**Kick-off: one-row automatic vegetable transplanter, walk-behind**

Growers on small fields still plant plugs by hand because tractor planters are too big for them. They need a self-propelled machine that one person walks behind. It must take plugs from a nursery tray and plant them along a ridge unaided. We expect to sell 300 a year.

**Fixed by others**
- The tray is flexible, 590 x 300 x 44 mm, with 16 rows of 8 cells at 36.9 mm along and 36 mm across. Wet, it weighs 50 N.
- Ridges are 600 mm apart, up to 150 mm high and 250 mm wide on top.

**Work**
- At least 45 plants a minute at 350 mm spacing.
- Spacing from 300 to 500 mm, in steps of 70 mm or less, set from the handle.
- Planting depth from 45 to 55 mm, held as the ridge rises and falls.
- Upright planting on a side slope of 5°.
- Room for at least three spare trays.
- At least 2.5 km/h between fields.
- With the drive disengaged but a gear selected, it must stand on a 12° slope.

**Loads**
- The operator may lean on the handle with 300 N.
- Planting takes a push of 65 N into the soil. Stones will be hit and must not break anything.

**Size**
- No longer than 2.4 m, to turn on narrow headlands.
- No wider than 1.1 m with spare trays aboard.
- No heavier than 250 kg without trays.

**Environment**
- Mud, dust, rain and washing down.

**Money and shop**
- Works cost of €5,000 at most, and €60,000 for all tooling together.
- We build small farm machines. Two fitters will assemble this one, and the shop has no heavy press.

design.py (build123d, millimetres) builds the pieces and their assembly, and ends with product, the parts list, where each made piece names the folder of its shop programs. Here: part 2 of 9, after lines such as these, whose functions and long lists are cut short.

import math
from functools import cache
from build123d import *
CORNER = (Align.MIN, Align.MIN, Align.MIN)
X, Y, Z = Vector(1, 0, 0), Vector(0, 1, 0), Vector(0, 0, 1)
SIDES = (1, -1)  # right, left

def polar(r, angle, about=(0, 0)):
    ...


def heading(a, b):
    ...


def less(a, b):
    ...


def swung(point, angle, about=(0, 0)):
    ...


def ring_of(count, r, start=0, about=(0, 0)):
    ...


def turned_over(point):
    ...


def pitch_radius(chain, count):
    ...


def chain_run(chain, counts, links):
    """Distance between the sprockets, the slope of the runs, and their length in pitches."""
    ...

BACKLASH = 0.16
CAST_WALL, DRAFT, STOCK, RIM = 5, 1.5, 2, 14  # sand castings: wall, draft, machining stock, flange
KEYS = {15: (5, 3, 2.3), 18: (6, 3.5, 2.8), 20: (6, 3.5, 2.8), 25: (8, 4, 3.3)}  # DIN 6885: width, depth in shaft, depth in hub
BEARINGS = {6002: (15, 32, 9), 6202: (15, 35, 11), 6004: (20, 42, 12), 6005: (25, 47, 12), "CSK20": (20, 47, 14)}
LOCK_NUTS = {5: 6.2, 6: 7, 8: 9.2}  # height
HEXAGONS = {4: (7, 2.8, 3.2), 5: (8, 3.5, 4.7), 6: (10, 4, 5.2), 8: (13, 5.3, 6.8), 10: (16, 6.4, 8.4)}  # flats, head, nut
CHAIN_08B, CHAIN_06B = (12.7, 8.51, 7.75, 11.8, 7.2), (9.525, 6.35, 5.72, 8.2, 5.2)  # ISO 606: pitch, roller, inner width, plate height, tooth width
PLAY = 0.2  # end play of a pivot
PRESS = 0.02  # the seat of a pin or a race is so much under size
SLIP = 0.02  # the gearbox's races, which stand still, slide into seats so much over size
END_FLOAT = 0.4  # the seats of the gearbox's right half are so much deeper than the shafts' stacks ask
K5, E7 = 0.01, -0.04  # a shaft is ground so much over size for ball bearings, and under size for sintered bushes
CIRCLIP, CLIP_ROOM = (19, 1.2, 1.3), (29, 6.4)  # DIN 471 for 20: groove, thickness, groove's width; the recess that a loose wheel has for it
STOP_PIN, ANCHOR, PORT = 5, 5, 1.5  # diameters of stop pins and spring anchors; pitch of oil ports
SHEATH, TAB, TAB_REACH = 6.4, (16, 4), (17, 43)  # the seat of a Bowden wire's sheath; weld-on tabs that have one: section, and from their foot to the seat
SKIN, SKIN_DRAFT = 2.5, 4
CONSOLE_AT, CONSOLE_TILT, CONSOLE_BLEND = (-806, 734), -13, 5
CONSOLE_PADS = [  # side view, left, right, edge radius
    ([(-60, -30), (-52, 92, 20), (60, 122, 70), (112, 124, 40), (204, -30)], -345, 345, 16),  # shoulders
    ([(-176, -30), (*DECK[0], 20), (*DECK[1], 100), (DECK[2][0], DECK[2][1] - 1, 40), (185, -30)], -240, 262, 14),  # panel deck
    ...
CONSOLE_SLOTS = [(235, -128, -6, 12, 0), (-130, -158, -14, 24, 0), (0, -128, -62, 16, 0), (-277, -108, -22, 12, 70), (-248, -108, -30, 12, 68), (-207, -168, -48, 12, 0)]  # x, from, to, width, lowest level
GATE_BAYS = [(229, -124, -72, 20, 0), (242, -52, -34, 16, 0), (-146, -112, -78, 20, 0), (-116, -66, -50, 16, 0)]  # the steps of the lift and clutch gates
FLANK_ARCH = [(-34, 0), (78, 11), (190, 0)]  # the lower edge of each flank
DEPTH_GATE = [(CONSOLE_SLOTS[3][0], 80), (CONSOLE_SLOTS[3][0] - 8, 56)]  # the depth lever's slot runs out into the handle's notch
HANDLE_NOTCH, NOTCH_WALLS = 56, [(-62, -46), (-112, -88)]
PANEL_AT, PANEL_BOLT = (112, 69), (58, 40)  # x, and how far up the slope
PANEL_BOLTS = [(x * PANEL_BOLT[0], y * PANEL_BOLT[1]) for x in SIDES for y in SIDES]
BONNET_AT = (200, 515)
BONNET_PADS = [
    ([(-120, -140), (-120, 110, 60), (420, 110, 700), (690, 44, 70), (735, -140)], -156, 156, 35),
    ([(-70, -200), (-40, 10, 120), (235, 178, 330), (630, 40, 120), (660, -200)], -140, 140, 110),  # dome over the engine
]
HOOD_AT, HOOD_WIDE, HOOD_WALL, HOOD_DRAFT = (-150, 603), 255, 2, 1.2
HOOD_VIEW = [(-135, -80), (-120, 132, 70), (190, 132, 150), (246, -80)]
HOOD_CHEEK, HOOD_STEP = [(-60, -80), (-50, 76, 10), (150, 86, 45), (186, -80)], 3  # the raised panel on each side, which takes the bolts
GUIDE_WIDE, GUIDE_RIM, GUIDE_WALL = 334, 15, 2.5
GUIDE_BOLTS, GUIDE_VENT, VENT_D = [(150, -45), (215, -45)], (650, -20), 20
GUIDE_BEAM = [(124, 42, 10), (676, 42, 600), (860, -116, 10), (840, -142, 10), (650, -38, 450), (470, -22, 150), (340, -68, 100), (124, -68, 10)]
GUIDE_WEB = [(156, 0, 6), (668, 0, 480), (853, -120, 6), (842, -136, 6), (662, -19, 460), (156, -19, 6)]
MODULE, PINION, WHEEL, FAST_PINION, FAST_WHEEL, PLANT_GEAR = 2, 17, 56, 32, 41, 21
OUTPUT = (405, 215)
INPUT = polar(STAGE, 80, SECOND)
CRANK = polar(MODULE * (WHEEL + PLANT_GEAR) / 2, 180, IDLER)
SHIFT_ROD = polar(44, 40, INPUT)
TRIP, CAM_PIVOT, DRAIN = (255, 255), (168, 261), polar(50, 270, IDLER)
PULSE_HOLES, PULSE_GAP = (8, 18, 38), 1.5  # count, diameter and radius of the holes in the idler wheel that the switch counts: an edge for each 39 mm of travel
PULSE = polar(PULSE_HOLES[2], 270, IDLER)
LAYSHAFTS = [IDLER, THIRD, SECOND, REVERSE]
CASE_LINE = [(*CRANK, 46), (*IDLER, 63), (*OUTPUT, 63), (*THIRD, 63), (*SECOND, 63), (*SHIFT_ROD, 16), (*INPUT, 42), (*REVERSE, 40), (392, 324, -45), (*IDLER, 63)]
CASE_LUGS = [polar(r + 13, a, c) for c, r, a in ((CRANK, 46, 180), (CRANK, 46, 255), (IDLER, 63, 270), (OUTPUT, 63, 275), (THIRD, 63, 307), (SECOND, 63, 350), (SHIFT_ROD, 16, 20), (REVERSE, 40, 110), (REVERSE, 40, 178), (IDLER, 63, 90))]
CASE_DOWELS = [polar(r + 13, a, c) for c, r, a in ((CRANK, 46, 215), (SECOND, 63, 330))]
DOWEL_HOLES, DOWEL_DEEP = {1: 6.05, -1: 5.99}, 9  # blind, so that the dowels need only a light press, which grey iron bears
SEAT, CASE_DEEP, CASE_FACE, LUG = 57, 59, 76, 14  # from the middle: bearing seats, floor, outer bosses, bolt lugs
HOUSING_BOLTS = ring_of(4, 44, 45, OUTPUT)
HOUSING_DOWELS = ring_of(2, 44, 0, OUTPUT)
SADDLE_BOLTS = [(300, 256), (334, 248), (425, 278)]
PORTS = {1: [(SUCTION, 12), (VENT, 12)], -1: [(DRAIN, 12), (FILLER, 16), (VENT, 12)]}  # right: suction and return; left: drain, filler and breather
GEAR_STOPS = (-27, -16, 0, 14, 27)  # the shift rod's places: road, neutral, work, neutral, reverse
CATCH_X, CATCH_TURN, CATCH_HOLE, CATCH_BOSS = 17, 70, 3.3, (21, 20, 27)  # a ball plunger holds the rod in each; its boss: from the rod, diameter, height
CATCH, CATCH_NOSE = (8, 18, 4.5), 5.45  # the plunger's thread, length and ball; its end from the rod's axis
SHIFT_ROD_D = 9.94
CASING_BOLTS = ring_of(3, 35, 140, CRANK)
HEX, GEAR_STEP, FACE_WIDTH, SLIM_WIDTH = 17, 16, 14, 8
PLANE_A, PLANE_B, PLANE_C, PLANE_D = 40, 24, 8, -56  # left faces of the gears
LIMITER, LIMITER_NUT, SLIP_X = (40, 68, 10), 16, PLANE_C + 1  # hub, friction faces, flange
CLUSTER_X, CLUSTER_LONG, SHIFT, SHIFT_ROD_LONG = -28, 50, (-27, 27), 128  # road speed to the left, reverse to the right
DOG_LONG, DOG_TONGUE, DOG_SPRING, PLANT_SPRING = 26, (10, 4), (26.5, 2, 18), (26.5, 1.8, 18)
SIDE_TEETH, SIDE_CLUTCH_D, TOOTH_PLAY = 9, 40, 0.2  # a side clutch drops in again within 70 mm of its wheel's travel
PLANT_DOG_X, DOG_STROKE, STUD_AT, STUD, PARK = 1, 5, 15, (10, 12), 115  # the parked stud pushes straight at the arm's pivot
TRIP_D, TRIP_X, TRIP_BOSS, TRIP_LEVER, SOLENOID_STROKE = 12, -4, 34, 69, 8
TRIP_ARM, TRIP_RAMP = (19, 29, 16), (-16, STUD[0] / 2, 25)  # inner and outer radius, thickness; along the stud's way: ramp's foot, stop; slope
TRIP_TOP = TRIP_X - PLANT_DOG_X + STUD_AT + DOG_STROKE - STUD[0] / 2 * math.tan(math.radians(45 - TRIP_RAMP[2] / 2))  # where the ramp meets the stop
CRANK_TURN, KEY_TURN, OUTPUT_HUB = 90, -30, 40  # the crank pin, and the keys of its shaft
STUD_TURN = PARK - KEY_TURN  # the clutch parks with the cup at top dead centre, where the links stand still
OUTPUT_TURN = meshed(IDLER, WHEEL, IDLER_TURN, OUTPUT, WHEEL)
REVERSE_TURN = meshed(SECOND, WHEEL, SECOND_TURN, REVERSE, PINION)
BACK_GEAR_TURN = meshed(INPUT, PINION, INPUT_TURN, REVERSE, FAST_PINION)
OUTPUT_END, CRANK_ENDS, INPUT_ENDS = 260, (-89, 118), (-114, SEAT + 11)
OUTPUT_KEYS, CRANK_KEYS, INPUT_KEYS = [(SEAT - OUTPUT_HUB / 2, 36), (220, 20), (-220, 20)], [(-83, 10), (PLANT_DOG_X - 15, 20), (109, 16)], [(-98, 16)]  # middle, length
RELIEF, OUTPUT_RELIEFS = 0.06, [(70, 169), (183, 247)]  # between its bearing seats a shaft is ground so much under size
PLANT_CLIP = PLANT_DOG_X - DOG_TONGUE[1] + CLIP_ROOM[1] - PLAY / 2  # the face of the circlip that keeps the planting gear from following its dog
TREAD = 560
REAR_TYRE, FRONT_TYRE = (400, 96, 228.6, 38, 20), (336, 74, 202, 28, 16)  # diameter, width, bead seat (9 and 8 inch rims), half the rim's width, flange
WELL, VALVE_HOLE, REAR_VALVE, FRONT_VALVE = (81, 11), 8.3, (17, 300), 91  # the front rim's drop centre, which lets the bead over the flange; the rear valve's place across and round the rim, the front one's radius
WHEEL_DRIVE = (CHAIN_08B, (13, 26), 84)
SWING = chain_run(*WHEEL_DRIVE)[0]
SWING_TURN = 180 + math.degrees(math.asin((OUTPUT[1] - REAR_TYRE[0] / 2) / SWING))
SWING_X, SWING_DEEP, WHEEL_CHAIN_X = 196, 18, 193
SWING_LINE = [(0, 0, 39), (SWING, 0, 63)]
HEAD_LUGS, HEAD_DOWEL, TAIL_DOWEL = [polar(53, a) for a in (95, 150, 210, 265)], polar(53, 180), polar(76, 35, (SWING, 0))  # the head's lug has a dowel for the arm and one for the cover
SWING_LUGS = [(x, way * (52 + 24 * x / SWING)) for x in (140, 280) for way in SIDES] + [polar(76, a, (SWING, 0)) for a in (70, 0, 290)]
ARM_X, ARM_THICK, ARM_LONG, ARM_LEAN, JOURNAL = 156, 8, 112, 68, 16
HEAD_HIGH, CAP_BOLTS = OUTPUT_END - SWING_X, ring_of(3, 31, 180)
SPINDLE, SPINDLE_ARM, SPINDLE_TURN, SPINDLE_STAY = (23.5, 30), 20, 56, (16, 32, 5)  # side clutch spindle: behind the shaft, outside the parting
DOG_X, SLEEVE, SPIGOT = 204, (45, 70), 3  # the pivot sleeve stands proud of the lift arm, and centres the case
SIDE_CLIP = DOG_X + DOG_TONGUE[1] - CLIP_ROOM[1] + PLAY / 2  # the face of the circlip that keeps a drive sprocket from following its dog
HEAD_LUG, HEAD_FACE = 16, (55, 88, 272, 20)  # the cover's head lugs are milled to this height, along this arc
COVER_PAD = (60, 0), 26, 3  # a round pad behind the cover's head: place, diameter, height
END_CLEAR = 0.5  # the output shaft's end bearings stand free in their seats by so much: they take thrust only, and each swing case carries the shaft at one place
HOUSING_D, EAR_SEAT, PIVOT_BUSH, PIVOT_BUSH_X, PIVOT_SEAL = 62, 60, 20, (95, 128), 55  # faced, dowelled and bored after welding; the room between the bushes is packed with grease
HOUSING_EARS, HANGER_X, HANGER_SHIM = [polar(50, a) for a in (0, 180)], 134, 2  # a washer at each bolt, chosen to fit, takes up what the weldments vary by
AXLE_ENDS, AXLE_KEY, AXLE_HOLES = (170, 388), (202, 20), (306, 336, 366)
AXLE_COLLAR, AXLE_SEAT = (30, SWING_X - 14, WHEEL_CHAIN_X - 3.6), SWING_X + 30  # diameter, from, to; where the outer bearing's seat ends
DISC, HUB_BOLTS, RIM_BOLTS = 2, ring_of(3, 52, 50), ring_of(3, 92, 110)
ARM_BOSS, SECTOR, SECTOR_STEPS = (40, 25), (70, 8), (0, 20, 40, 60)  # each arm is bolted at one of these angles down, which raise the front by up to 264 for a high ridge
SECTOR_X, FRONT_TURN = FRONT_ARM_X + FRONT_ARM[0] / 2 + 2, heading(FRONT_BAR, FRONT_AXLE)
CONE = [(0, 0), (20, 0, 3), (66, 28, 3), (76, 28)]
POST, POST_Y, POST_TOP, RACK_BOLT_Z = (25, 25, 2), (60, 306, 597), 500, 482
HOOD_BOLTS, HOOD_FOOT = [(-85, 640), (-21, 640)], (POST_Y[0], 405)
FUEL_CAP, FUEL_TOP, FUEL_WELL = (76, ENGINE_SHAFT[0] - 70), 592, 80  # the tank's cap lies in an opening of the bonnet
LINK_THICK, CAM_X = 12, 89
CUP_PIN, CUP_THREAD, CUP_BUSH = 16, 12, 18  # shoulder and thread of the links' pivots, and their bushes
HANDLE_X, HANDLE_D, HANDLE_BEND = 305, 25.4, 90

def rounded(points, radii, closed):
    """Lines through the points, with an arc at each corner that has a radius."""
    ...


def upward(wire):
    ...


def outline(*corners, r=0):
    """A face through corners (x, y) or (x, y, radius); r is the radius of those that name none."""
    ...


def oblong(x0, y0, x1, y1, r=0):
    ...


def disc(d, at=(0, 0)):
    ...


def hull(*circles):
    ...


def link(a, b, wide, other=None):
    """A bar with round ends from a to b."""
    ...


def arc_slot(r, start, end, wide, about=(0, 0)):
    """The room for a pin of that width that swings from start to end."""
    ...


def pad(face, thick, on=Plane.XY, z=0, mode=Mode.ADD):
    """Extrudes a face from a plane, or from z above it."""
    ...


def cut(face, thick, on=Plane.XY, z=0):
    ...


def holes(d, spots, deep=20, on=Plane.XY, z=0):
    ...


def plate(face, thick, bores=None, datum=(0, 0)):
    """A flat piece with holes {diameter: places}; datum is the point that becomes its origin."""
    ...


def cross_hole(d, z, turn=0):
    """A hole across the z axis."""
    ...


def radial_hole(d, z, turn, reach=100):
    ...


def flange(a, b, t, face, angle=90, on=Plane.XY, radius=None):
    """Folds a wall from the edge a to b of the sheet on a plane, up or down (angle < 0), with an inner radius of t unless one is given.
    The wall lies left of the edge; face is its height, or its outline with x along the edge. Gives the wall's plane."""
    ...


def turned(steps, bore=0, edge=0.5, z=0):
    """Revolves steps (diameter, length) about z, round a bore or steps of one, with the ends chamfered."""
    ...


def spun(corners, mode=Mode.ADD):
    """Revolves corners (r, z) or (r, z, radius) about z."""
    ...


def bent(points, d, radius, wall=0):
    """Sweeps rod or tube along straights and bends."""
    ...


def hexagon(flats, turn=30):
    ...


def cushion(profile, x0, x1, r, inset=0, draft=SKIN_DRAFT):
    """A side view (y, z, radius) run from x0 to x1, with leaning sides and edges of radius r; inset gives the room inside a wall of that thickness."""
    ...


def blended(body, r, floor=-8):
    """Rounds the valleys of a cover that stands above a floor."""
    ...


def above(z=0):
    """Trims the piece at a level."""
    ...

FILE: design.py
def cover_pan(corners, t, deep):
    """A sheet cover, its corners clockwise, with a wall folded down from each edge."""
    pad(outline(*corners), t)
    edges, walls = list(zip(corners, corners[1:] + corners[:1])), []
    mitres = [max(0, math.tan(math.radians(heading(*edge) - heading(*edges[k - 1])) / 2)) for k, edge in enumerate(edges)]  # at hollow corners
    for (a, b), first, last in zip(edges, mitres, mitres[1:] + mitres[:1]):
        a, b, high = polar(1 + 20 * first, heading(a, b), a), polar(1 + 20 * last, heading(b, a), b), deep - t
        walls.append(flange(a, b, t, outline((0, 0), (math.dist(a, b), 0), (math.dist(a, b) - high * last, high), (high * first, high)), -90))
    return walls


def gear_face(module, count):
    """Involute teeth of 20 degrees, one of them on +x."""
    pitch = module * count / 2
    base, root, tip = pitch * math.cos(math.radians(20)), pitch - 1.25 * module, pitch + module
    roll = lambda r: math.degrees(math.tan(a := math.acos(min(base / r, 1))) - a)
    half = lambda r: math.degrees((math.pi * module - BACKLASH) / 4 / pitch) + roll(pitch) - roll(r)
    foot, edges = max(base, root + 0.35 * module), []
    for k in range(count):
        at = lambda r, angle: polar(r, 360 * k / count + angle)
        heel = min(half(foot) + math.degrees((0.25 if count > 24 else 0.1) * module / root), 178 / count)
        for way in SIDES:
            edges += [Edge.make_three_point_arc(*(at(r, way * half(r)) for r in (foot, pitch, tip))), Edge.make_line(at(foot, way * half(foot)), at(root, way * heel))]
        edges += [Edge.make_line(at(tip, -half(tip)), at(tip, half(tip))), Edge.make_line(at(root, heel), at(root, 360 / count - heel))]
    return upward(Wire(edges))


def sprocket_face(chain, count):
    """Teeth for a roller chain, a gap on +x."""
    r, seat, edges = pitch_radius(chain, count), 0.51 * chain[1], []
    for k in range(count):
        at = lambda p: swung(p, 360 * k / count)
        lips = [polar(seat, 180 - way * 58, (r, 0)) for way in SIDES]
        tips = [polar(r + 0.2 * chain[0], a / count) for a in (158, 202)]
        edges += [Edge.make_three_point_arc(at(lips[0]), at((r - seat, 0)), at(lips[1])), Edge.make_line(at(lips[0]), at(tips[0]))]
        edges += [Edge.make_line(at(tips[0]), at(tips[1])), Edge.make_line(at(tips[1]), at(swung(lips[1], 360 / count)))]
    return upward(Wire(edges))


def keyed_bore(d, play=0.04):
    wide, deep = KEYS[d][0] + max(play, 0.04), KEYS[d][2]
    return disc(d + play) + oblong(0, -wide / 2, d / 2 + deep, wide / 2)


def keyway(d, z, long):
    wide, deep, _ = KEYS[d]
    cut(link((0, z - long / 2 + wide / 2), (0, z + long / 2 - wide / 2), wide), 10, Plane.YZ, d / 2 - deep)


def case_half(circles, deep, lugs, bosses):
    """Half a cast housing round circles, open towards -z, with stock on its rim. lugs: (place, diameter, height); bosses: (place, diameter, from, to)."""
    def drafted(grow, high, edge=0):
        block = Solid.extrude_taper(Pos(0, 0, -STOCK) * hull(*[(x, y, r + grow) for x, y, r in circles]), Z * (high + STOCK), DRAFT)
        return block.fillet(edge, block.faces().sort_by(Axis.Z)[-1].edges()) if edge else block
    add(drafted(CAST_WALL, deep + CAST_WALL, 7).fuse(drafted(CAST_WALL + 5, RIM), *[peg(at, d, -STOCK, high) for at, d, high in lugs]))
    add(drafted(0, deep, 3), mode=Mode.SUBTRACT)
    for at, d, low, high in bosses:
        add(peg(at, d, deep + 1, high))
        if low < deep:
            add(peg(at, d, deep + 1, low))


def peg(at, d, base, tip):
    """A round boss or pocket with draft, d across at its base."""
    long = abs(tip - base)
    return Solid.make_cone(d / 2, d / 2 - long * math.tan(math.radians(DRAFT)), long, Plane(origin=(*at, base), z_dir=(0, 0, tip - base)))


@cache
def make_bolt(d, long):
    with BuildPart() as bolt:
        pad(hexagon(HEXAGONS[d][0]), HEXAGONS[d][1])
        spun([(0, -long), (d / 2 - 0.6, -long), (d / 2, 0.6 - long), (d / 2, 0), (0, 0)])
    return bolt.part


@cache
def make_cap_screw(d, long):
    with BuildPart() as screw:
        turned([(d, long), (1.5 * d + 1, d)], edge=0.4, z=-long)
        cut(hexagon(d - 1), d, z=d / 2)
    return screw.part


@cache
def make_pan_screw(d, long):
    with BuildPart() as screw:
        spun([(0, -long), (d / 2, -long), (d / 2, 0), (0.97 * d, 0), (0.97 * d, 0.75 * d, 0.4 * d), (0, 0.75 * d)])
        cut(oblong(-d / 2, -0.4, d / 2, 0.4) + oblong(-0.4, -d / 2, 0.4, d / 2), d, z=0.35 * d)
    return screw.part


@cache
def make_set_screw(d, long):
    with BuildPart() as screw:
        turned([(d, long)], z=-long)
        cut(hexagon(d / 2), d / 2, z=-d / 2)
    return screw.part


@cache
def make_nut(d):
    with BuildPart() as nut:
        pad(hexagon(HEXAGONS[d][0]) - disc(d), HEXAGONS[d][2])
    return nut.part


@cache
def make_lock_nut(d):
    with BuildPart() as nut:
        pad(hexagon(HEXAGONS[d][0]), HEXAGONS[d][2])
        pad(disc(0.94 * HEXAGONS[d][0]), LOCK_NUTS[d])
        holes(d, [(0, 0)])
    return nut.part


@cache
def make_thin_nut(d, flats):
    with BuildPart() as nut:
        pad(hexagon(flats) - disc(d), d / 2)
    return nut.part


@cache
def make_washer(d):
    with BuildPart() as washer:
        pad(disc(2 * d) - disc(d + 0.4), 1.6 if d < 10 else 2)
    return washer.part


@cache
def make_wide_washer(d):
    with BuildPart() as washer:
        pad(disc(3 * d) - disc(d + 0.4), d / 4)
    return washer.part


@cache
def make_disc_spring(rise):
    """DIN 2093 A 20, pressed until its cone rises so much."""
    with BuildPart() as spring:
        spun([(5.1, rise), (10, 0), (10, 1.1), (5.1, 1.1 + rise)])
    return spring.part


@cache
def make_dowel(d, long):
    with BuildPart() as pin:
        turned([(d, long)], edge=0.4)
    return pin.part


@cache
def make_stop_pin(long):
    with BuildPart() as pin:
        turned([(STOP_PIN, long)], edge=0.4)
    return pin.part


@cache
def make_anchor(high=8):
    """A post for a spring's hook, its thread below z = 0."""
    with BuildPart() as post:
        turned([(3, 3), (ANCHOR, 2), (3, high - 3.5), (ANCHOR, 1.5)], edge=0.3, z=-3)
    return post.part


@cache
def make_spring_pin(d, long):
    with BuildPart() as pin:
        turned([(d, long)], 0.6 * d, edge=0.2, z=-long / 2)
    return pin.part


def pivot_thread(size):
    """How long a hinge screw's thread is."""
    return min(size, 10)


@cache
def make_pivot(d, long, size=8, play=PLAY):
    """Hinge screw; the shoulder stands on z = 0, the thread of that size below it."""
    with BuildPart() as screw:
        turned([(size, pivot_thread(size)), (d - 0.04, long + play), (1.5 * d + 1, 0.55 * d)], z=-pivot_thread(size))
        cut(hexagon(d / 2), d, z=long + 0.2 * d)
    return screw.part


@cache
def make_bush(d, long, collar=0, play=0.04):
    with BuildPart() as bush:
        turned([(d + 4, long)] + [(d + 10, collar)] * bool(collar), d + play, edge=0.3)
    return bush.part


@cache
def make_cup_bush():
    with BuildPart() as bush:
        turned([(CUP_BUSH, LINK_THICK)], CUP_PIN + 0.02, edge=0.3)
    return bush.part


@cache
def make_circlip():
    groove, thick, _ = CIRCLIP
    with BuildPart() as clip:
        lugs = disc(groove + 8) & oblong(-5, -20, 5, 0)
        plate(disc(groove + 4.2, (0, 0.5)) + lugs - disc(groove) - oblong(-1, -20, 1, 0), thick, {2: [(s * 3, -11.2) for s in SIDES]})
    return clip.part


@cache
def make_catch_body():
    d, long, ball = CATCH
    with BuildPart() as body:
        turned([(d, long)])
        holes(ball + 0.1, [(0, 0)], ball + 1)
        cut(hexagon(4), 3.2, z=long - 3.2)
    return body.part


@cache
def make_catch_ball():
    with BuildPart() as ball:
        Sphere(CATCH[2] / 2)
    return ball.part


@cache
def make_inner_ring(number):
    bore, outside, wide = BEARINGS[number]
    with BuildPart() as ring:
        pad(disc(bore + 0.32 * (outside - bore)) - disc(bore), wide)
    return ring.part


@cache
def make_outer_ring(number):
    bore, outside, wide = BEARINGS[number]
    with BuildPart() as ring:
        turned([(outside, wide)], bore + 0.32 * (outside - bore) + 0.2, edge=0.3)
    return ring.part


@cache
def make_seal(d, outside):
    with BuildPart() as seal:
        spun([(d / 2 - 0.03, 5), (d / 2 + 1.5, 2), (d / 2 + 2.5, 5), (outside / 2 - 1.5, 5), (outside / 2 - 1.5, 0), (outside / 2, 0), (outside / 2, 7), (d / 2 + 0.5, 7)])
    return seal.part


@cache
def make_key(d, long):
    """Parallel key as it lies on +x in a shaft along z."""
    wide, deep, _ = KEYS[d]
    with BuildPart() as key:
        pad(link((0, wide / 2 - long / 2), (0, long / 2 - wide / 2), wide), min(wide, 7), Plane.YZ, d / 2 - deep)
    return key.part


@cache
def make_r_clip(d):
    """R-clip for a pin of that size along z, its straight leg along x."""
    with BuildPart() as clip:
        bent([(d / 2 + 8, 0, 0), (-d - 18, 0, 0), (-d - 18, 13, 0), (-d - 4, 13, 0), (-d, 4, 0), (0, d / 2 + 2.2, 0), (d / 2 + 6, 3, 0)], 2, [0, 6, 6, 4, 3, 4, 0])
    return clip.part


@cache
def make_standoff(long):
    with BuildPart() as standoff:
        pad(hexagon(10), long)
        holes(6, [(0, 0)], 14, z=long - 14)
        pad(disc(6), 6, z=-6)
    return standoff.part


@cache
def make_hole_plug(d):
    with BuildPart() as plug:
        turned([(d, 5), (d + 5, 2)], edge=0.8, z=-5)
        holes(d - 3, [(0, 0)], 5, z=-5)
    return plug.part


@cache
def make_oil_plug(d):
    with BuildPart() as plug:
        turned([(d, 10.5), (d + 5, 4.5)], z=-10.5)
        cut(hexagon(d / 2), 7, z=-2.5)
    return plug.part


@cache
def make_banjo():
    """Its spigot points along x."""
    with BuildPart() as fitting:
        turned([(12, 11), (20, 17)], z=-11)
        pad(hexagon(17), 6, z=17)
        pad(disc(10, (0, 8.5)), 24, Plane.YZ)
        holes(6.5, [(0, 0)], 22, z=-11)
        holes(6, [(0, 8.5)], 24, Plane.YZ)
    return fitting.part


@cache
def make_sprocket(chain, count, bore, hub, long):
    """Its teeth stand on z = 0, the hub above them."""
    with BuildPart() as sprocket:
        pad(sprocket_face(chain, count), chain[4])
        turned([(hub, long)])
        cut(keyed_bore(bore), long)
        radial_hole(5, long - 7, 90)
    return sprocket.part


@cache
def make_collar(d):
    with BuildPart() as collar:
        turned([(d + 10, 12)], d + 0.04)
        radial_hole(5, 6, 90)
    return collar.part


def set_screw_place(bore, z, long=8):
    """On +y of a hub, with its tip on the shaft."""
    return Pos(0, bore / 2 + long, z) * Rot(-90, 0, 0)


def roller_chain(chain, counts, links, turn):
    """A closed chain round a sprocket at the origin, which has that turn, and one on +x; its rollers are centred on z = 0."""
    span, slope, run = chain_run(chain, counts, links)
    (r1, r2), top = (pitch_radius(chain, n) for n in counts), 90 - slope
    wrap, start = counts[1] * (0.5 - slope / 180), ((top - turn) * counts[0] / 360) % 1

    def roller(s):
        if s < run:
            return polar(s * chain[0], -slope, polar(r1, top))
        if s < run + wrap:
            return polar(r2, top - (s - run) * 360 / counts[1], (span, 0))
        if s < 2 * run + wrap:
            return polar((s - run - wrap) * chain[0], 180 + slope, polar(r2, -top, (span, 0)))
        return polar(r1, -top - (s - 2 * run - wrap) * 360 / counts[0])

    plates = hull((0, 0, r1 + chain[3] / 2), (span, 0, r2 + chain[3] / 2)) - hull((0, 0, r1 - chain[3] / 2), (span, 0, r2 - chain[3] / 2))
    for z in (chain[2] / 2, -chain[2] / 2 - 0.3 * chain[0]):
        pad(plates, 0.3 * chain[0], z=z)
    extrude([Pos(0, 0, -chain[2] / 2) * disc(chain[1], roller(start + k)) for k in range(links)], amount=chain[2])


def coil(outer, wire, long):
    """A coil spring, drawn as a tube of its fitted length."""
    pad(disc(outer) - disc(outer - 2 * wire), long)


@cache
def make_tensioner(drive, at, long):
    """An elastic ring, squeezed oval between the runs of a chain that lies as roller_chain draws it; its teeth are left off."""
    chain, counts, links = drive
    (span, _, _), (r1, r2) = chain_run(*drive), (pitch_radius(chain, n) for n in counts)
    ends = [(x, 0, r1 + (r2 - r1) * x / span - chain[1] / 2 + 0.3) for x in (at - long / 2, at + long / 2)]
    with BuildPart() as ring:
        pad(hull(*ends) - hull(*[(x, y, r - 3) for x, y, r in ends]), chain[4], z=-chain[4] / 2)
    return ring.part


def console_body(inset=0):
    first, *rest = [cushion(*row, inset) for row in CONSOLE_PADS]
    return blended(first.fuse(*rest), CONSOLE_BLEND + inset)


def flank_arch():
    return upward(Wire([Edge.make_three_point_arc(*FLANK_ARCH), Edge.make_line(FLANK_ARCH[-1], FLANK_ARCH[0])]))


def make_console():
    with BuildPart() as console:
        add(console_body())
        add(console_body(SKIN), mode=Mode.SUBTRACT)
        above()
        for x, y0, y1, wide, low in CONSOLE_SLOTS + GATE_BAYS:
            cut(link((x, y0), (x, y1), wide), 200, z=low)
        for x in (CONSOLE_PADS[0][1] - 5, CONSOLE_PADS[0][2] - 10):
            cut(flank_arch(), 15, Plane.YZ, x)
        for x, high in DEPTH_GATE:
            cut(link((x, -20), (x, high), 12), NOTCH_WALLS[1][1] - NOTCH_WALLS[1][0], Plane.XZ, -NOTCH_WALLS[1][1])
        for way, (back, front) in zip(SIDES, NOTCH_WALLS):  # the handle leaves at the back
            cut(link((0, -20), (0, HANDLE_NOTCH), 38), front - back, Plane.XZ.shift_origin((way * (HANDLE_X + 2), 0, 0)), -front)
        cut(oblong(*(s * (v - 9) for s in (-1, 1) for v in PANEL_BOLT), 8), 10, deck(), -5)
        holes(4.5, PANEL_BOLTS, 10, deck(), -5)
        holes(22.5, [(0, 0)], 10, knob_seat(), -5)
    return console.part


def bonnet_body(inset=0):
    first, *rest = [cushion(*row, inset) for row in BONNET_PADS]
    return first.fuse(*rest)


def make_bonnet():
    with BuildPart() as bonnet:
        add(bonnet_body())
        add(bonnet_body(SKIN), mode=Mode.SUBTRACT)
        with Locations((-500, 0, 0)):
            Box(1000, 1000, 400, align=CORNER, mode=Mode.INTERSECT)
        for way in SIDES:
            for y in POST_Y[1:]:
                holes(6, [(0, 0)], 10, Plane(Pos(0, *BONNET_AT).inverse() * bonnet_screw_place(way, y)), -6)
        holes(FUEL_WELL, [less(FUEL_CAP, (0, BONNET_AT[0]))], 300)
    return bonnet.part


def hood_body(inset=0):
    crown = cushion(HOOD_VIEW, HOOD_STEP - HOOD_WIDE / 2, HOOD_WIDE / 2 - HOOD_STEP, 55, inset, HOOD_DRAFT)
    return crown.fuse(cushion(HOOD_CHEEK, -HOOD_WIDE / 2, HOOD_WIDE / 2, 5, inset, HOOD_DRAFT))


def make_hood():
    with BuildPart() as hood:
        add(hood_body())
        add(hood_body(HOOD_WALL), mode=Mode.SUBTRACT)
        with Locations((-HOOD_WIDE, 0, 0)):
            Box(2 * HOOD_WIDE, 400, 400, align=CORNER, mode=Mode.INTERSECT)
        holes(7, [less(p, HOOD_AT) for p in HOOD_BOLTS], 2 * HOOD_WIDE, Plane.YZ, -HOOD_WIDE)
    return hood.part


@cache
def make_hood_washer():
    with BuildPart() as washer:
        spacer(18, 6.4, 2)
    return washer.part


@cache
def make_guide_sleeve():
    with BuildPart() as sleeve:  # takes the bolt's pull off the hollow wall
        spacer(10, 6.4, GUIDE_RIM)
    return sleeve.part


def guide_body(inset=0):
    half, parts = GUIDE_WIDE / 2, []
    for view, x0, x1, r in ((GUIDE_BEAM, -half, GUIDE_RIM - half, 6), (GUIDE_BEAM, half - GUIDE_RIM, half, 6), (GUIDE_WEB, 8 - half, half - 8, 0)):
        face = upward(outline(*view).outer_wire().offset_2d(-inset)) if inset else outline(*view)
        block = Solid.extrude(Plane.YZ.offset(x0 + inset) * face, X * (x1 - x0 - 2 * inset))
        parts.append(block.fillet(r - inset, [e for f in block.faces().filter_by(Axis.X) for e in f.edges()]) if r else block)
    body = parts[0].fuse(*parts[1:])
    roots = [e for e in body.edges() if abs(abs(e.center().X) - half + GUIDE_RIM - inset) < 0.01 and parts[2].distance_to(e @ 0.5) < 0.01]
    return body.fillet(inset, roots) if inset else body


def make_tray_guide():
    with BuildPart() as guide:
        add(guide_body())
        add(guide_body(GUIDE_WALL), mode=Mode.SUBTRACT)
        holes(10.2, GUIDE_BOLTS, 2 * GUIDE_WIDE, Plane.YZ, -GUIDE_WIDE)
        for x in (-GUIDE_WIDE / 2, GUIDE_WIDE / 2 - GUIDE_WALL):
            holes(VENT_D, [GUIDE_VENT], GUIDE_WALL, Plane.YZ, x)
    return guide.part


@cache
def make_vent_plug():
    with BuildPart() as plug:
        turned([(VENT_D + 0.5, 7), (VENT_D + 3, 1)], edge=0.3, z=-7)
        holes(VENT_D - 3, [(0, 0)], 7, z=-5.5)
        pad(hexagon(8), 3.5, z=-5.5)
    return plug.part


def in_case(points, way):
    """Gearbox places as they lie in the right (1) or left (-1) half."""
    return [(p[0] - OUTPUT[0], way * (p[1] - OUTPUT[1]), *p[2:]) for p in points]


def gearbox_holes(way):
    """Bearing seats (place, bearing, seal or None) and tapped bosses (place, thread) of one half."""
    seats = [(p, 6202, None) for p in LAYSHAFTS] + [(INPUT, 6202, None if way > 0 else 26), (OUTPUT, 6004, 35), (CRANK, 6004 if way > 0 else "CSK20", 35)]
    tapped = [(p, 8) for p in HOUSING_BOLTS + SADDLE_BOLTS] + ([(p, 6) for p in CASING_BOLTS] if way > 0 else [])
    return [(in_case([p], way)[0], *rest) for p, *rest in seats], [(in_case([p], way)[0], d) for p, d in tapped]


def seat_mouth(number):
    """How far from the middle a bearing's seat begins; a wide bearing stands further in."""
    return SEAT - max(BEARINGS[number][2] - BEARINGS[6004][2], 0)


def seat_fit(number):
    """The one-way bearing holds by its press fit; the others slip in."""
    return -PRESS if number == "CSK20" else SLIP


def seat_floor(number, way):
    return seat_mouth(number) + BEARINGS[number][2] + END_FLOAT * (way > 0)


@cache
def gearbox_casting(way):
    seats, tapped = gearbox_holes(way)
    top = CASE_FACE + STOCK
    bosses = [(p, BEARINGS[n][1] + 13, seat_mouth(n), top) for p, n, _ in seats] + [(p, 2 * d + 2, CASE_DEEP, top) for p, d in tapped]
    others = [(SHIFT_ROD, 20, 42), (SHIFT_ROD, 32, CASE_DEEP), (PULSE, 32, CASE_DEEP)] if way > 0 else [(TRIP, 36, TRIP_BOSS)]
    bosses += [(in_case([p], way)[0], d, low, top) for p, d, low in others + [(p, d + 12, CASE_DEEP) for p, d in PORTS[way]] + [(p, 18, CASE_DEEP) for p in HOUSING_DOWELS]]
    lugs = [(p, 17, LUG) for p in in_case(CASE_LUGS + CASE_DOWELS, way)] + [(in_case([CAM_PIVOT], way)[0], 32, top)] * (way < 0)
    lugs += [(in_case([polar(CATCH_BOSS[0], CATCH_TURN, SHIFT_ROD)], way)[0], *CATCH_BOSS[1:])] * (way > 0)
    with BuildPart() as casting:
        case_half(in_case(CASE_LINE, way)[::way], CASE_DEEP, lugs, bosses)
        add([peg(p, BEARINGS[n][1] - 4, seat_mouth(n), SEAT + 9) for p, n, _ in seats], mode=Mode.SUBTRACT)
    return casting.part


def machine_gearbox(way):
    seats, tapped = gearbox_holes(way)
    add(gearbox_casting(way))
    above()
    cut(disc(900), 5, z=CASE_FACE)
    for at, number, seal in seats:
        holes(BEARINGS[number][1] + seat_fit(number), [at], seat_floor(number, way) - seat_mouth(number), z=seat_mouth(number))
        holes(seal or 26, [at], 30 if seal else 13, z=SEAT)
    for d in (6, 8):
        if spots := [p for p, size in tapped if size == d]:
            holes(d, spots, 14, z=CASE_FACE - 14)
    holes(6.6 if way > 0 else 6, in_case(CASE_LUGS, way), LUG)
    holes(DOWEL_HOLES[way], in_case(CASE_DOWELS, way), DOWEL_DEEP)
    holes(DOWEL_HOLES[-1], in_case(HOUSING_DOWELS, way), DOWEL_DEEP, z=CASE_FACE - DOWEL_DEEP)
    for at, d in PORTS[way]:
        holes(d, in_case([at], way), 30, z=50)
    rod = in_case([SHIFT_ROD if way > 0 else TRIP], way)
    holes(10 if way > 0 else TRIP_D, rod, CASE_FACE)
    holes(22, rod, 7, z=CASE_FACE - 7)


def make_gearbox_right():
    with BuildPart() as half:
        machine_gearbox(1)
        holes(12, in_case([PULSE], 1), 30, z=50)
        with Locations(in_case([SHIFT_ROD], 1)[0]):
            radial_hole(CATCH[0], CATCH_X, CATCH_TURN, 40)
    return half.part


def make_gearbox_left():
    with BuildPart() as half:
        machine_gearbox(-1)
        holes(8, in_case([CAM_PIVOT], -1), 14, z=CASE_FACE - 14)
    return half.part


def hexagon_gear(count, wide, turn=0):
    """A gear that fills one step of a layshaft."""
    pad(gear_face(MODULE, count), wide, z=1)
    pad(disc(27), GEAR_STEP)
    cut(hexagon(HEX + 0.2, turn), GEAR_STEP)


@cache
def make_gear_wheel():
    count, d, r = PULSE_HOLES
    with BuildPart() as gear:
        hexagon_gear(WHEEL, FACE_WIDTH)
        holes(d, ring_of(count, r))
    return gear.part


def make_slip_wheel():
    with BuildPart() as gear:
        pad(gear_face(MODULE, WHEEL) - disc(LIMITER[0] + 0.1), FACE_WIDTH)
    return gear.part


def make_limiter_hub():
    """The slip wheel lies on it from z = 0."""
    hub, faces, thick = LIMITER
    with BuildPart() as body:
        turned([(hub, GEAR_STEP + 1 + FACE_WIDTH), (faces, thick), (hub, PLANE_A - SLIP_X - FACE_WIDTH - thick)], z=-GEAR_STEP - 1)
        cut(hexagon(HEX + 0.2, 0), 100, z=-50)
    return body.part


def make_limiter_nut():
    with BuildPart() as nut:  # with its lining and disc springs, which are not drawn apart
        pad(disc(LIMITER[1]), LIMITER_NUT / 2)
        pad(hexagon(55), LIMITER_NUT)
        holes(LIMITER[0], [(0, 0)])
    return nut.part


@cache
def make_pinion():
    with BuildPart() as gear:
        hexagon_gear(PINION, FACE_WIDTH)
    return gear.part


def make_road_wheel():
    with BuildPart() as gear:
        hexagon_gear(FAST_WHEEL, SLIM_WIDTH)
    return gear.part


def make_reverse_gear():
    with BuildPart() as gear:
        hexagon_gear(FAST_PINION, FACE_WIDTH, REVERSE_TURN - BACK_GEAR_TURN)
    return gear.part


def make_output_wheel():
    with BuildPart() as gear:
        pad(gear_face(MODULE, WHEEL), FACE_WIDTH, z=1)
        turned([(29, OUTPUT_HUB - 2), (26.8, 2)], z=SEAT - PLANE_A - OUTPUT_HUB)
        cut(keyed_bore(20), OUTPUT_HUB, z=SEAT - PLANE_A - OUTPUT_HUB)
    return gear.part


def make_sliding_pinion():
    with BuildPart() as gear:
        turned([(24.04, SLIM_WIDTH + 5.4), (28.5, CLUSTER_LONG - SLIM_WIDTH - 6.4)])
        pad(disc(28.5), 4, z=CLUSTER_LONG - SLIM_WIDTH - 2)
        pad(gear_face(MODULE, PINION), SLIM_WIDTH, z=CLUSTER_LONG - SLIM_WIDTH)
        cut(hexagon(HEX + 0.2, 0), CLUSTER_LONG)
    return gear.part


def make_road_pinion():
    with BuildPart() as gear:
        pad(gear_face(MODULE, FAST_PINION) - disc(24), SLIM_WIDTH)
    return gear.part


def dog_slot(z, turn=0):
    """The cross slot that a dog's tongue enters."""
    cut(Rot(0, 0, turn) * oblong(-DOG_TONGUE[0] / 2 - 0.3, -30, DOG_TONGUE[0] / 2 + 0.3, 30), DOG_TONGUE[1] + 1, z=z - DOG_TONGUE[1] - 1)


def make_planting_gear():
    long, neck = SEAT - PLANT_DOG_X + DOG_TONGUE[1], SEAT - SLIP_X - FACE_WIDTH
    with BuildPart() as gear:
        pad(gear_face(MODULE, PLANT_GEAR), FACE_WIDTH, z=neck)
        turned([(26.8, neck), (36, long - neck)])
        holes(20.06, [(0, 0)], long)
        holes(CLIP_ROOM[0], [(0, 0)], CLIP_ROOM[1], z=long - CLIP_ROOM[1])
        for turn in (0, 90):  # the spacing of the plants goes in quarter turns, 59 mm each
            dog_slot(long, turn)
    return gear.part


def tooth_gaps(z, deep, first):
    """Cuts the gaps between a side clutch's teeth, the first of them at that angle."""
    half = 90 / SIDE_TEETH
    root = (-TOOTH_PLAY / math.sin(math.radians(half)), 0)
    gap = outline(*[polar(r, way * half, root) for r, way in ((12, -1), (23, -1), (23, 1), (12, 1))])
    extrude([Pos(0, 0, z) * Rot(0, 0, first + 4 * half * k) * gap for k in range(SIDE_TEETH)], amount=deep, mode=Mode.SUBTRACT)


@cache
def make_wheel_dog():
    high = DOG_TONGUE[1]
    with BuildPart() as clutch:
        turned([(SIDE_CLUTCH_D, 2 * high), (34, DOG_LONG - 2 * high - 4), (54, 4)])
        holes(CLIP_ROOM[0], [(0, 0)], high)
        tooth_gaps(0, high, 180 / SIDE_TEETH)
        cut(keyed_bore(20, PLAY), DOG_LONG)
    return clutch.part


def make_planting_dog():
    wide, high = DOG_TONGUE
    with BuildPart() as clutch:
        turned([(34, DOG_LONG - 4), (54, 4)])
        for way in SIDES:
            cut(oblong(way * wide / 2, -20, way * 20, 20), high)
        cut(keyed_bore(20, PLAY), DOG_LONG)
        radial_hole(STUD[0] - PRESS, STUD_AT, -STUD_TURN)
    return clutch.part


@cache
def make_dog_spring():
    with BuildPart() as spring:
        coil(*DOG_SPRING)
    return spring.part


def make_planting_spring():
    with BuildPart() as spring:
        coil(*PLANT_SPRING)
    return spring.part


def hexagon_shaft(ends):
    pad(hexagon(HEX, 0), -2 * PLANE_D, z=PLANE_D)
    turned([(15.01, ends[1] - ends[0])], z=ends[0])


@cache
def make_layshaft():
    with BuildPart() as shaft:
        hexagon_shaft((-SEAT - 11, SEAT + 11))
    return shaft.part


def make_input_shaft():
    with BuildPart() as shaft:
        hexagon_shaft(INPUT_ENDS)
        for key in INPUT_KEYS:
            keyway(15, *key)
    return shaft.part


def plain_shaft(d, ends, keys, fit=K5):
    """Ground to one fit along its whole length."""
    turned([(d + fit, ends[1] - ends[0])], z=ends[0])
    for key in keys:
        keyway(d, *key)


def clip_grooves(shaft):
    """From and to of the circlips' grooves in the "output" or "crank" shaft."""
    wide = CIRCLIP[2]
    return [(SIDE_CLIP, SIDE_CLIP + wide), (-SIDE_CLIP - wide, -SIDE_CLIP)] if shaft == "output" else [(PLANT_CLIP - wide, PLANT_CLIP)]


def groove_for_clips(shaft):
    for low, high in clip_grooves(shaft):
        cut(disc(22) - disc(CIRCLIP[0]), high - low, z=low)


def relieve(d, spans):
    for low, high in spans:
        cut(disc(d + 2) - disc(d - RELIEF), high - low, z=low)


def output_reliefs():
    return OUTPUT_RELIEFS + [(-high, -low) for low, high in OUTPUT_RELIEFS]

def output_blank():
    with BuildPart(mode=Mode.PRIVATE) as blank:
        plain_shaft(20, (-OUTPUT_END, OUTPUT_END), OUTPUT_KEYS)
        for z in (-OUTPUT_END, OUTPUT_END - 20):
            holes(8, [(0, 0)], 20, z=z)
        groove_for_clips("output")
    return blank.part


def make_output_shaft():
    with BuildPart() as shaft:
        add(output_blank())
        relieve(20, output_reliefs())
    return shaft.part


@cache
def make_crank_shaft():
    with BuildPart() as shaft:
        plain_shaft(20, CRANK_ENDS, CRANK_KEYS)
        groove_for_clips("crank")
    return shaft.part


@cache
def make_shim():
    with BuildPart() as shim:
        spacer(21, 15.1, SEAT + PLANE_D)
    return shim.part


def spacer(outside, bore, long):
    pad(disc(outside) - disc(bore), long)


@cache
def make_short_spacer():
    with BuildPart() as tube:
        spacer(25, 20, GEAR_STEP)
    return tube.part


@cache
def make_long_spacer():
    with BuildPart() as tube:
        spacer(25, 20, 3 * GEAR_STEP)
    return tube.part


def make_output_spacer():
    with BuildPart() as tube:
        spacer(26, 21, 2 * SEAT - OUTPUT_HUB)
    return tube.part


def make_crank_spacer():
    with BuildPart() as tube:
        turned([(26.6, seat_mouth("CSK20") + PLANT_DOG_X - DOG_LONG - DOG_SPRING[2]), (22.3, DOG_SPRING[2] - DOG_STROKE)], 20.1, edge=0.2)  # its nose guides the spring and stops the dog
    return tube.part


def make_shift_rod():
    with BuildPart() as rod:
        turned([(SHIFT_ROD_D, SHIFT_ROD_LONG)])
        cross_hole(3, SHIFT_ROD_LONG - 4)  # for the push-pull wire
        for stop in GEAR_STOPS:
            holes(CATCH_HOLE, [(0, CATCH_X - stop - CLUSTER_X - SLIM_WIDTH - PLAY)], 3, Plane.YZ.rotated((0, 0, CATCH_TURN)), SHIFT_ROD_D / 2 - 2.5)
    return rod.part


def make_shift_fork():
    reach = math.dist(SHIFT_ROD, INPUT)
    with BuildPart() as fork:
        pad(outline((-10, -10, 8), (reach + 6, -19, 2), (reach + 6, 19, 2), (-10, 10, 8)) - link((reach, 0), (reach + 30, 0), 24.6), 5)
        holes(10, [(0, 0)])
    return fork.part


def make_trip_spindle():
    with BuildPart() as spindle:
        turned([(TRIP_D - 0.06, CASE_FACE + 4.5 + TRIP_X)], z=-CASE_FACE - 4.5)
        cross_hole(4, TRIP_X - TRIP_ARM[2] / 2)
    return spindle.part


def make_trip_spacer():
    with BuildPart() as tube:
        spacer(16, 13, TRIP_X - TRIP_ARM[2] + TRIP_BOSS - 0.5)
    return tube.part


def make_trip_arm():
    foot, stop, slope = TRIP_RAMP
    with BuildPart() as arm:
        add(trip_arm_blank())
        cut(outline((stop, 30), (foot - 5, 30), polar(28, 180 + slope, (stop, TRIP_TOP)), (stop, TRIP_TOP)), 40, Plane.YZ)
    return arm.part


def trip_arm_blank():
    """About the crank's axis, as the arm lies when it is in; x points at the parked stud."""
    (inner, outer, thick), (x, y) = TRIP_ARM, swung(less(TRIP, CRANK), -PARK)
    with BuildPart(mode=Mode.PRIVATE) as blank:
        finger = (disc(2 * outer) & oblong(13, TRIP_RAMP[0], outer, 0)) + link(((inner + outer) / 2, 0), (x, -y), outer - inner, 26)
        plate(finger - link((0, 0), (0, 14), 2 * inner), thick, {TRIP_D: [(x, -y)]})
        holes(4, [(-y, thick / 2)], 40, Plane.YZ)
    return blank.part


def make_trip_lever():
    with BuildPart() as lever:
        plate(link((0, 0), (0, TRIP_LEVER), 18, 12), 4, {TRIP_D: [(0, 0)], 4 - PRESS: [(0, TRIP_LEVER)]})
    return lever.part


def make_breather():
    with BuildPart() as breather:
        turned([(12, 9), (15, 13)], z=-9)
        pad(hexagon(16), 5)
        holes(5, [(0, 0)], 19, z=-9)
        cross_hole(2, 8.5)
    return breather.part


@cache
def make_proximity_switch():
    with BuildPart() as switch:
        turned([(12, 34), (7, 6)])
    return switch.part


@cache
def housing_tube(stock=0):
    """With stock, as it is turned before welding."""
    long, collar, ear = ARM_X - PLAY - CASE_FACE + stock, PIVOT_BUSH_X[0] - CASE_FACE + stock, HANGER_X + 6 - CASE_FACE + stock
    with BuildPart(mode=Mode.PRIVATE) as tube:  # the ear is welded against its shoulder
        turned([(HOUSING_D, ear), (EAR_SEAT, long - ear)], [(SLEEVE[0] + 1, collar), (SLEEVE[0] + 4 - stock, long - collar - 7), (PIVOT_SEAL - stock, 7)], edge=0.3 if stock else 0, z=-stock)
    return tube.part


@cache
def make_axle_housing():
    with BuildPart() as housing:
        add(housing_tube())
    return housing.part


@cache
def make_housing_flange():
    bolts, dowels = ([less(p, OUTPUT) for p in spots] for spots in (HOUSING_BOLTS, HOUSING_DOWELS))
    with BuildPart() as plate:
        pad((hull(*[(*p, 13) for p in bolts]) + link(*dowels, 20)) - disc(HOUSING_D + 0.3), 8)
        holes(9, bolts)
        holes(DOWEL_HOLES[1], dowels)
    return plate.part


@cache
def make_housing_ear():
    with BuildPart() as plate:
        pad((link(*HOUSING_EARS, 30) + disc(HOUSING_D + 12)) - disc(EAR_SEAT + 0.3), 8)
        holes(11, HOUSING_EARS)
    return plate.part


@cache
def make_pivot_sleeve():
    with BuildPart() as sleeve:
        turned([(SLEEVE[0] - 0.02, SLEEVE[1] + SPIGOT)], 35, z=-SPIGOT)
    return sleeve.part


@cache
def make_lift_arm():
    tip = polar(ARM_LONG, ARM_LEAN)
    with BuildPart() as arm:
        pad(disc(130) + link((0, 0), tip, 70, 32), ARM_THICK)
        holes(SLEEVE[0] + 0.2, [(0, 0)])
        holes(8, [swung(p, SWING_TURN) for p in HEAD_LUGS])
        holes(DOWEL_HOLES[1], [swung(HEAD_DOWEL, SWING_TURN)])
        holes(JOURNAL + 0.2, [tip])
    return arm.part


@cache
def swing_case_casting():
    high = SWING_X - ARM_X - ARM_THICK + STOCK
    with BuildPart() as casting:
        case_half(SWING_LINE, SWING_DEEP, [(p, 21, high) for p in HEAD_LUGS + [HEAD_DOWEL]] + [(p, 17, LUG) for p in SWING_LUGS + [turned_over(TAIL_DOWEL)]], [((0, 0), 58, 14, high), ((SWING, 0), 60, 14, high)])
        add([peg((0, 0), 38, 14, 24), peg((SWING, 0), 43, 14, 24)], mode=Mode.SUBTRACT)
    return casting.part


@cache
def make_swing_case():
    with BuildPart() as case:
        add(swing_case_casting())
        above()
        cut(disc(1200), 5, z=SWING_X - ARM_X - ARM_THICK)
        for at, seat, relief, deep in (((0, 0), 42, 32, 30), ((SWING, 0), 47, 37, 13.5)):
            holes(seat - PRESS, [at], 12, z=14)
            holes(relief, [at], deep, z=14)
        holes(SLEEVE[0] + 0.03, [(0, 0)], 10, z=SWING_X - ARM_X - ARM_THICK - SPIGOT - 0.5)
        holes(9, HEAD_LUGS, 40)
        holes(DOWEL_HOLES[-1], [HEAD_DOWEL], DOWEL_DEEP, z=SWING_X - ARM_X - ARM_THICK - DOWEL_DEEP)
        holes(DOWEL_HOLES[-1], [HEAD_DOWEL, turned_over(TAIL_DOWEL)], DOWEL_DEEP)
        holes(6, SWING_LUGS)
    return case.part


@cache
def swing_cover_casting():
    with BuildPart() as casting:
        case_half(SWING_LINE, SWING_DEEP, [(p, 21, HEAD_LUG + STOCK) for p in HEAD_LUGS] + [(HEAD_DOWEL, 21, LUG)] + [(p, 17, LUG) for p in SWING_LUGS + [TAIL_DOWEL]], [((0, 0), 78, SWING_DEEP, HEAD_HIGH + STOCK), ((SWING, 0), 60, SWING_DEEP, 37)])
        add(peg(*COVER_PAD[:2], SWING_DEEP + 1, SWING_DEEP + CAST_WALL + COVER_PAD[2]))
        add([peg((0, 0), 62, SWING_DEEP, HEAD_HIGH - 16), peg((SWING, 0), 43, SWING_DEEP, 28)], mode=Mode.SUBTRACT)
    return casting.part


@cache
def make_swing_cover():
    with BuildPart() as cover:
        add(swing_cover_casting())
        above()
        cut(disc(200), 5, z=HEAD_HIGH)
        cut(arc_slot(*HEAD_FACE), 2 * STOCK, z=HEAD_LUG)
        holes(42 + END_CLEAR, [(0, 0)], 12, z=HEAD_HIGH - 12)
        holes(36, [(0, 0)], 20, z=HEAD_HIGH - 20)
        holes(47 - PRESS, [(SWING, 0)], 12, z=SWING_DEEP)
        holes(40, [(SWING, 0)], 30, z=SWING_DEEP)
        holes(9, HEAD_LUGS, HEAD_LUG)
        holes(6.6, SWING_LUGS, LUG)
        holes(DOWEL_HOLES[1], [HEAD_DOWEL], DOWEL_DEEP)
        holes(DOWEL_HOLES[1], [TAIL_DOWEL], DOWEL_DEEP)
        holes(6, CAP_BOLTS, 13, z=HEAD_HIGH - 13)
        holes(12, [SPINDLE], 120, Plane.XZ, -60)
    return cover.part


@cache
def make_bearing_cap():
    with BuildPart() as cap:  # its dome covers the shaft's end bolt
        spun([(0, 10), (15.5, 10), (15.5, 0), (40, 0), (40, 2.5), (39.5, 3), (22, 3), (20, 13, 3), (0, 13)])
        holes(6.6, CAP_BOLTS)
    return cap.part


@cache
def make_drive_sprocket():
    with BuildPart() as sprocket:
        turned([(26.8, 7.4), (SIDE_CLUTCH_D, 18.6)])
        pad(sprocket_face(CHAIN_08B, WHEEL_DRIVE[1][0]), CHAIN_08B[4], z=7.4)
        holes(20.06, [(0, 0)], 26)
        holes(CLIP_ROOM[0], [(0, 0)], CLIP_ROOM[1], z=26 - CLIP_ROOM[1])
        tooth_gaps(26 - DOG_TONGUE[1] - 1, DOG_TONGUE[1] + 1, 0)
    return sprocket.part


@cache
def make_wheel_chain():
    with BuildPart() as chain:
        roller_chain(*WHEEL_DRIVE, OUTPUT_TURN - SWING_TURN)
    return chain.part


@cache
def make_clutch_spindle():
    with BuildPart() as spindle:
        turned([(11.94, 87)], z=-34)
        cut(oblong(0, -7, 7, 7), 42, z=-21)  # this flat cams the dog out, and the dog's flange keeps the spindle in
    return spindle.part


@cache
def make_spindle_lever():
    with BuildPart() as lever:
        plate(link((0, 0), (SPINDLE_ARM, 0), 22, 14), 4, {12: [(0, 0)], 4: [(SPINDLE_ARM, 0)]})
    return lever.part


@cache
def make_spindle_stay():
    out, high, t = SPINDLE_STAY
    r = 1.5 * t
    with BuildPart() as stay:  # holds the end of a side clutch wire's sheath
        plate(outline((-9, -8, 7), (out - r, -8), (out - r, 8), (-9, 8, 7)), t, {9: [(0, 0)]})
        wall = flange((out - r, 8), (out - r, -8), t, high + 8 - t - r, radius=r)
        holes(SHEATH, [(8, high - t - r)], t, wall)
    return stay.part


def axle_blank():
    (start, end), (collar, low, high) = AXLE_ENDS, AXLE_COLLAR
    with BuildPart(mode=Mode.PRIVATE) as blank:  # the collar stands between the inner bearing and the sprocket
        turned([(25.01, low - start), (collar, high - low), (25.01, end - high)], z=start)
    return blank.part


@cache
def make_rear_axle():
    with BuildPart() as axle:
        add(axle_blank())
        relieve(25, [(AXLE_SEAT, AXLE_ENDS[1])])
        keyway(25, *AXLE_KEY)
        for z in AXLE_HOLES:
            cross_hole(8.2, z)
    return axle.part


@cache
def make_rear_hub():
    with BuildPart() as hub:
        turned([(38, 70)], 25.1, z=-32)
        cross_hole(8.2, AXLE_HOLES[0] - TREAD / 2)
    return hub.part


@cache
def make_hub_flange():
    with BuildPart() as plate:
        pad(hull(*[(*p, 14) for p in HUB_BOLTS]) - disc(38.3), 8)
        holes(8, HUB_BOLTS)
    return plate.part


def rear_valve_place():
    """On the inside of a rear dish's bed, with z towards the axle and x along it."""
    (r0, _, _), (r1, high, _) = rim_line(REAR_TYRE)[1:3]
    lean = math.degrees(math.atan2(r1 - r0, high))
    return Rot(0, 0, REAR_VALVE[1]) * Pos(r0 + (r1 - r0) * (REAR_VALVE[0] - DISC) / high, 0, REAR_VALVE[0]) * Rot(0, lean - 90, 0)


def rim_line(tyre, well=None):
    """The inside of a wheel dish, from its middle to the edge of its flange."""
    seat, deep = tyre[2] / 2 - DISC, tyre[3]
    floor = [(well[0], 0, 3), (well[0] + 1, well[1], 3), (seat - 1.4, well[1], 2)] if well else [(seat - 2, 0, 8)]
    return [(0, 0), *floor, (seat, deep + DISC, 7), (seat + tyre[4], deep + DISC + 3)]


def spun_sheet(line, t, hole):
    """Sheet of thickness t spun over a mandrel's line, which lies above and inside it."""
    path = rounded([(hole / 2, 0), *[c[:2] for c in line[1:]]], [c[2] if len(c) > 2 else 0 for c in line], False)
    with BuildSketch(mode=Mode.PRIVATE) as section:
        with BuildLine():
            add(path)
            offset(amount=t, side=Side.RIGHT)
        make_face()
    revolve(Plane.XZ * Pos(0, t) * section.sketch, Axis.Z)


@cache
def make_rear_dish():
    with BuildPart() as dish:
        spun_sheet(rim_line(REAR_TYRE), DISC, 38.5)
        holes(9, HUB_BOLTS + [(x, -y) for x, y in HUB_BOLTS], DISC)
        holes(6.6, RIM_BOLTS + [(x, -y) for x, y in RIM_BOLTS], DISC)
        holes(VALVE_HOLE, [(0, 0)], 10, Plane(rear_valve_place()), -5)
    return dish.part


@cache
def make_front_dish():
    with BuildPart() as dish:
        spun_sheet(rim_line(FRONT_TYRE, WELL), DISC, 40.4)
        holes(VALVE_HOLE, [(FRONT_VALVE, 0)], 8, z=WELL[1] - 4)
    return dish.part


@cache
def make_hub_cone():
    with BuildPart() as cone:
        spun_sheet(CONE, DISC, 33)
    return cone.part


def tube_valve(angled):
    """The inner tube's valve on its patch; its foot fills the rim's hole, under z = 0."""
    with BuildPart() as valve:
        pad(oblong(-6, -6, 18, 6), 2, z=-DISC - 2)
        if not angled:
            pad(oblong(12, -6, 18, 6), 5, z=-DISC)
        pad(disc(VALVE_HOLE - 0.1), DISC + 4, z=-DISC)
        bent([(0, 0, 4), (0, 0, 14), (24, 0, 20)] if angled else [(0, 0, 4), (0, 0, 24)], 6, 6)
    return valve.part


def carcass(tyre, under):
    """A tyre without its tread, which stands under proud of it."""
    r, half, seat, bead, high = tyre[0] / 2 - under, tyre[1] / 2, tyre[2] / 2 - 2.2, *tyre[3:]
    rim = lambda z: seat + 2 * (z - DISC) / (bead + DISC)
    outside = [(rim(bead - 14), bead - 14), (rim(bead), bead, 9), (seat + high + 2, bead + 3), (seat + high + 12, half, 14), (r, half, 24)]
    inside = [(r - 7, half - 6, 18), (seat + high + 13, half - 6, 6), (seat + 14, bead - 14)]
    spun([(x, -z, *e) for x, z, *e in outside] + outside[::-1] + inside[::-1] + [(x, -z, *e) for x, z, *e in inside])


@cache
def make_rear_tyre():
    r, half, count = REAR_TYRE[0] / 2, REAR_TYRE[1] / 2, 12
    with BuildPart() as tyre:
        carcass(REAR_TYRE, 16)
        lug = lambda way: Plane.YZ.offset(r - 40) * outline((-24, -4 * way), (-10, -4 * way), (26, way * (half - 2)), (8, way * (half - 2)))
        add([Rot(0, 0, 360 * (k + (way < 0) / 2) / count) * Solid.extrude(lug(way), X * 42) for k in range(count) for way in SIDES])
        Cylinder(r, 2 * half + 2, mode=Mode.INTERSECT)
        add(rear_valve_place() * tube_valve(True))
    return tyre.part


@cache
def make_front_tyre():
    r, count = FRONT_TYRE[0] / 2, 40
    with BuildPart() as tyre:
        carcass(FRONT_TYRE, 0)
        for z in (-15, -5, 5, 15):
            cut(disc(2 * r + 2) - disc(2 * r - 6), 2.5, z=z - 1.25)
        add([Solid.make_box(16, 4, 24, Plane(Rot(0, 0, 360 * (k + (way < 0) / 2) / count) * Pos(r - 3, 0, way * 8) * Rot(90 - 90 * way, 0, 0) * Rot(0, -22, 0))) for k in range(count) for way in SIDES], mode=Mode.SUBTRACT)
        add(Pos(FRONT_VALVE, 0, WELL[1] + DISC) * tube_valve(False))
    return tyre.part


@cache
def make_front_hub():
    with BuildPart() as hub:
        turned([(40, 2 * (CONE[-1][1] + DISC))], [(32 - PRESS, 9), (26, 2 * (CONE[-1][1] + DISC) - 18), (32 - PRESS, 9)], z=-CONE[-1][1] - DISC)
    return hub.part


def make_front_bar():
    with BuildPart() as bar:
        turned([(25, 620)], edge=1, z=-310)
        for z in (HANGER_X + 18, SECTOR_X + ARM_BOSS[1], SECTOR_X + sum(ARM_BOSS)):
            cross_hole(8.2, z)
            cross_hole(8.2, -z)
    return bar.part


def bar_boss(long, hole):
    turned([(38, long)], 25.25)
    cross_hole(8.2, hole)


@cache
def make_arm_boss():
    with BuildPart() as boss:
        bar_boss(*ARM_BOSS)
    return boss.part


@cache
def make_sector():
    spots = [polar(SECTOR[0], -a) for a in SECTOR_STEPS]
    with BuildPart() as sector:
        plate(hull((0, 0, 26), *[(*p, 13) for p in spots[::-1]]), SECTOR[1], {38.3: [(0, 0)], 8.2: spots})
    return sector.part
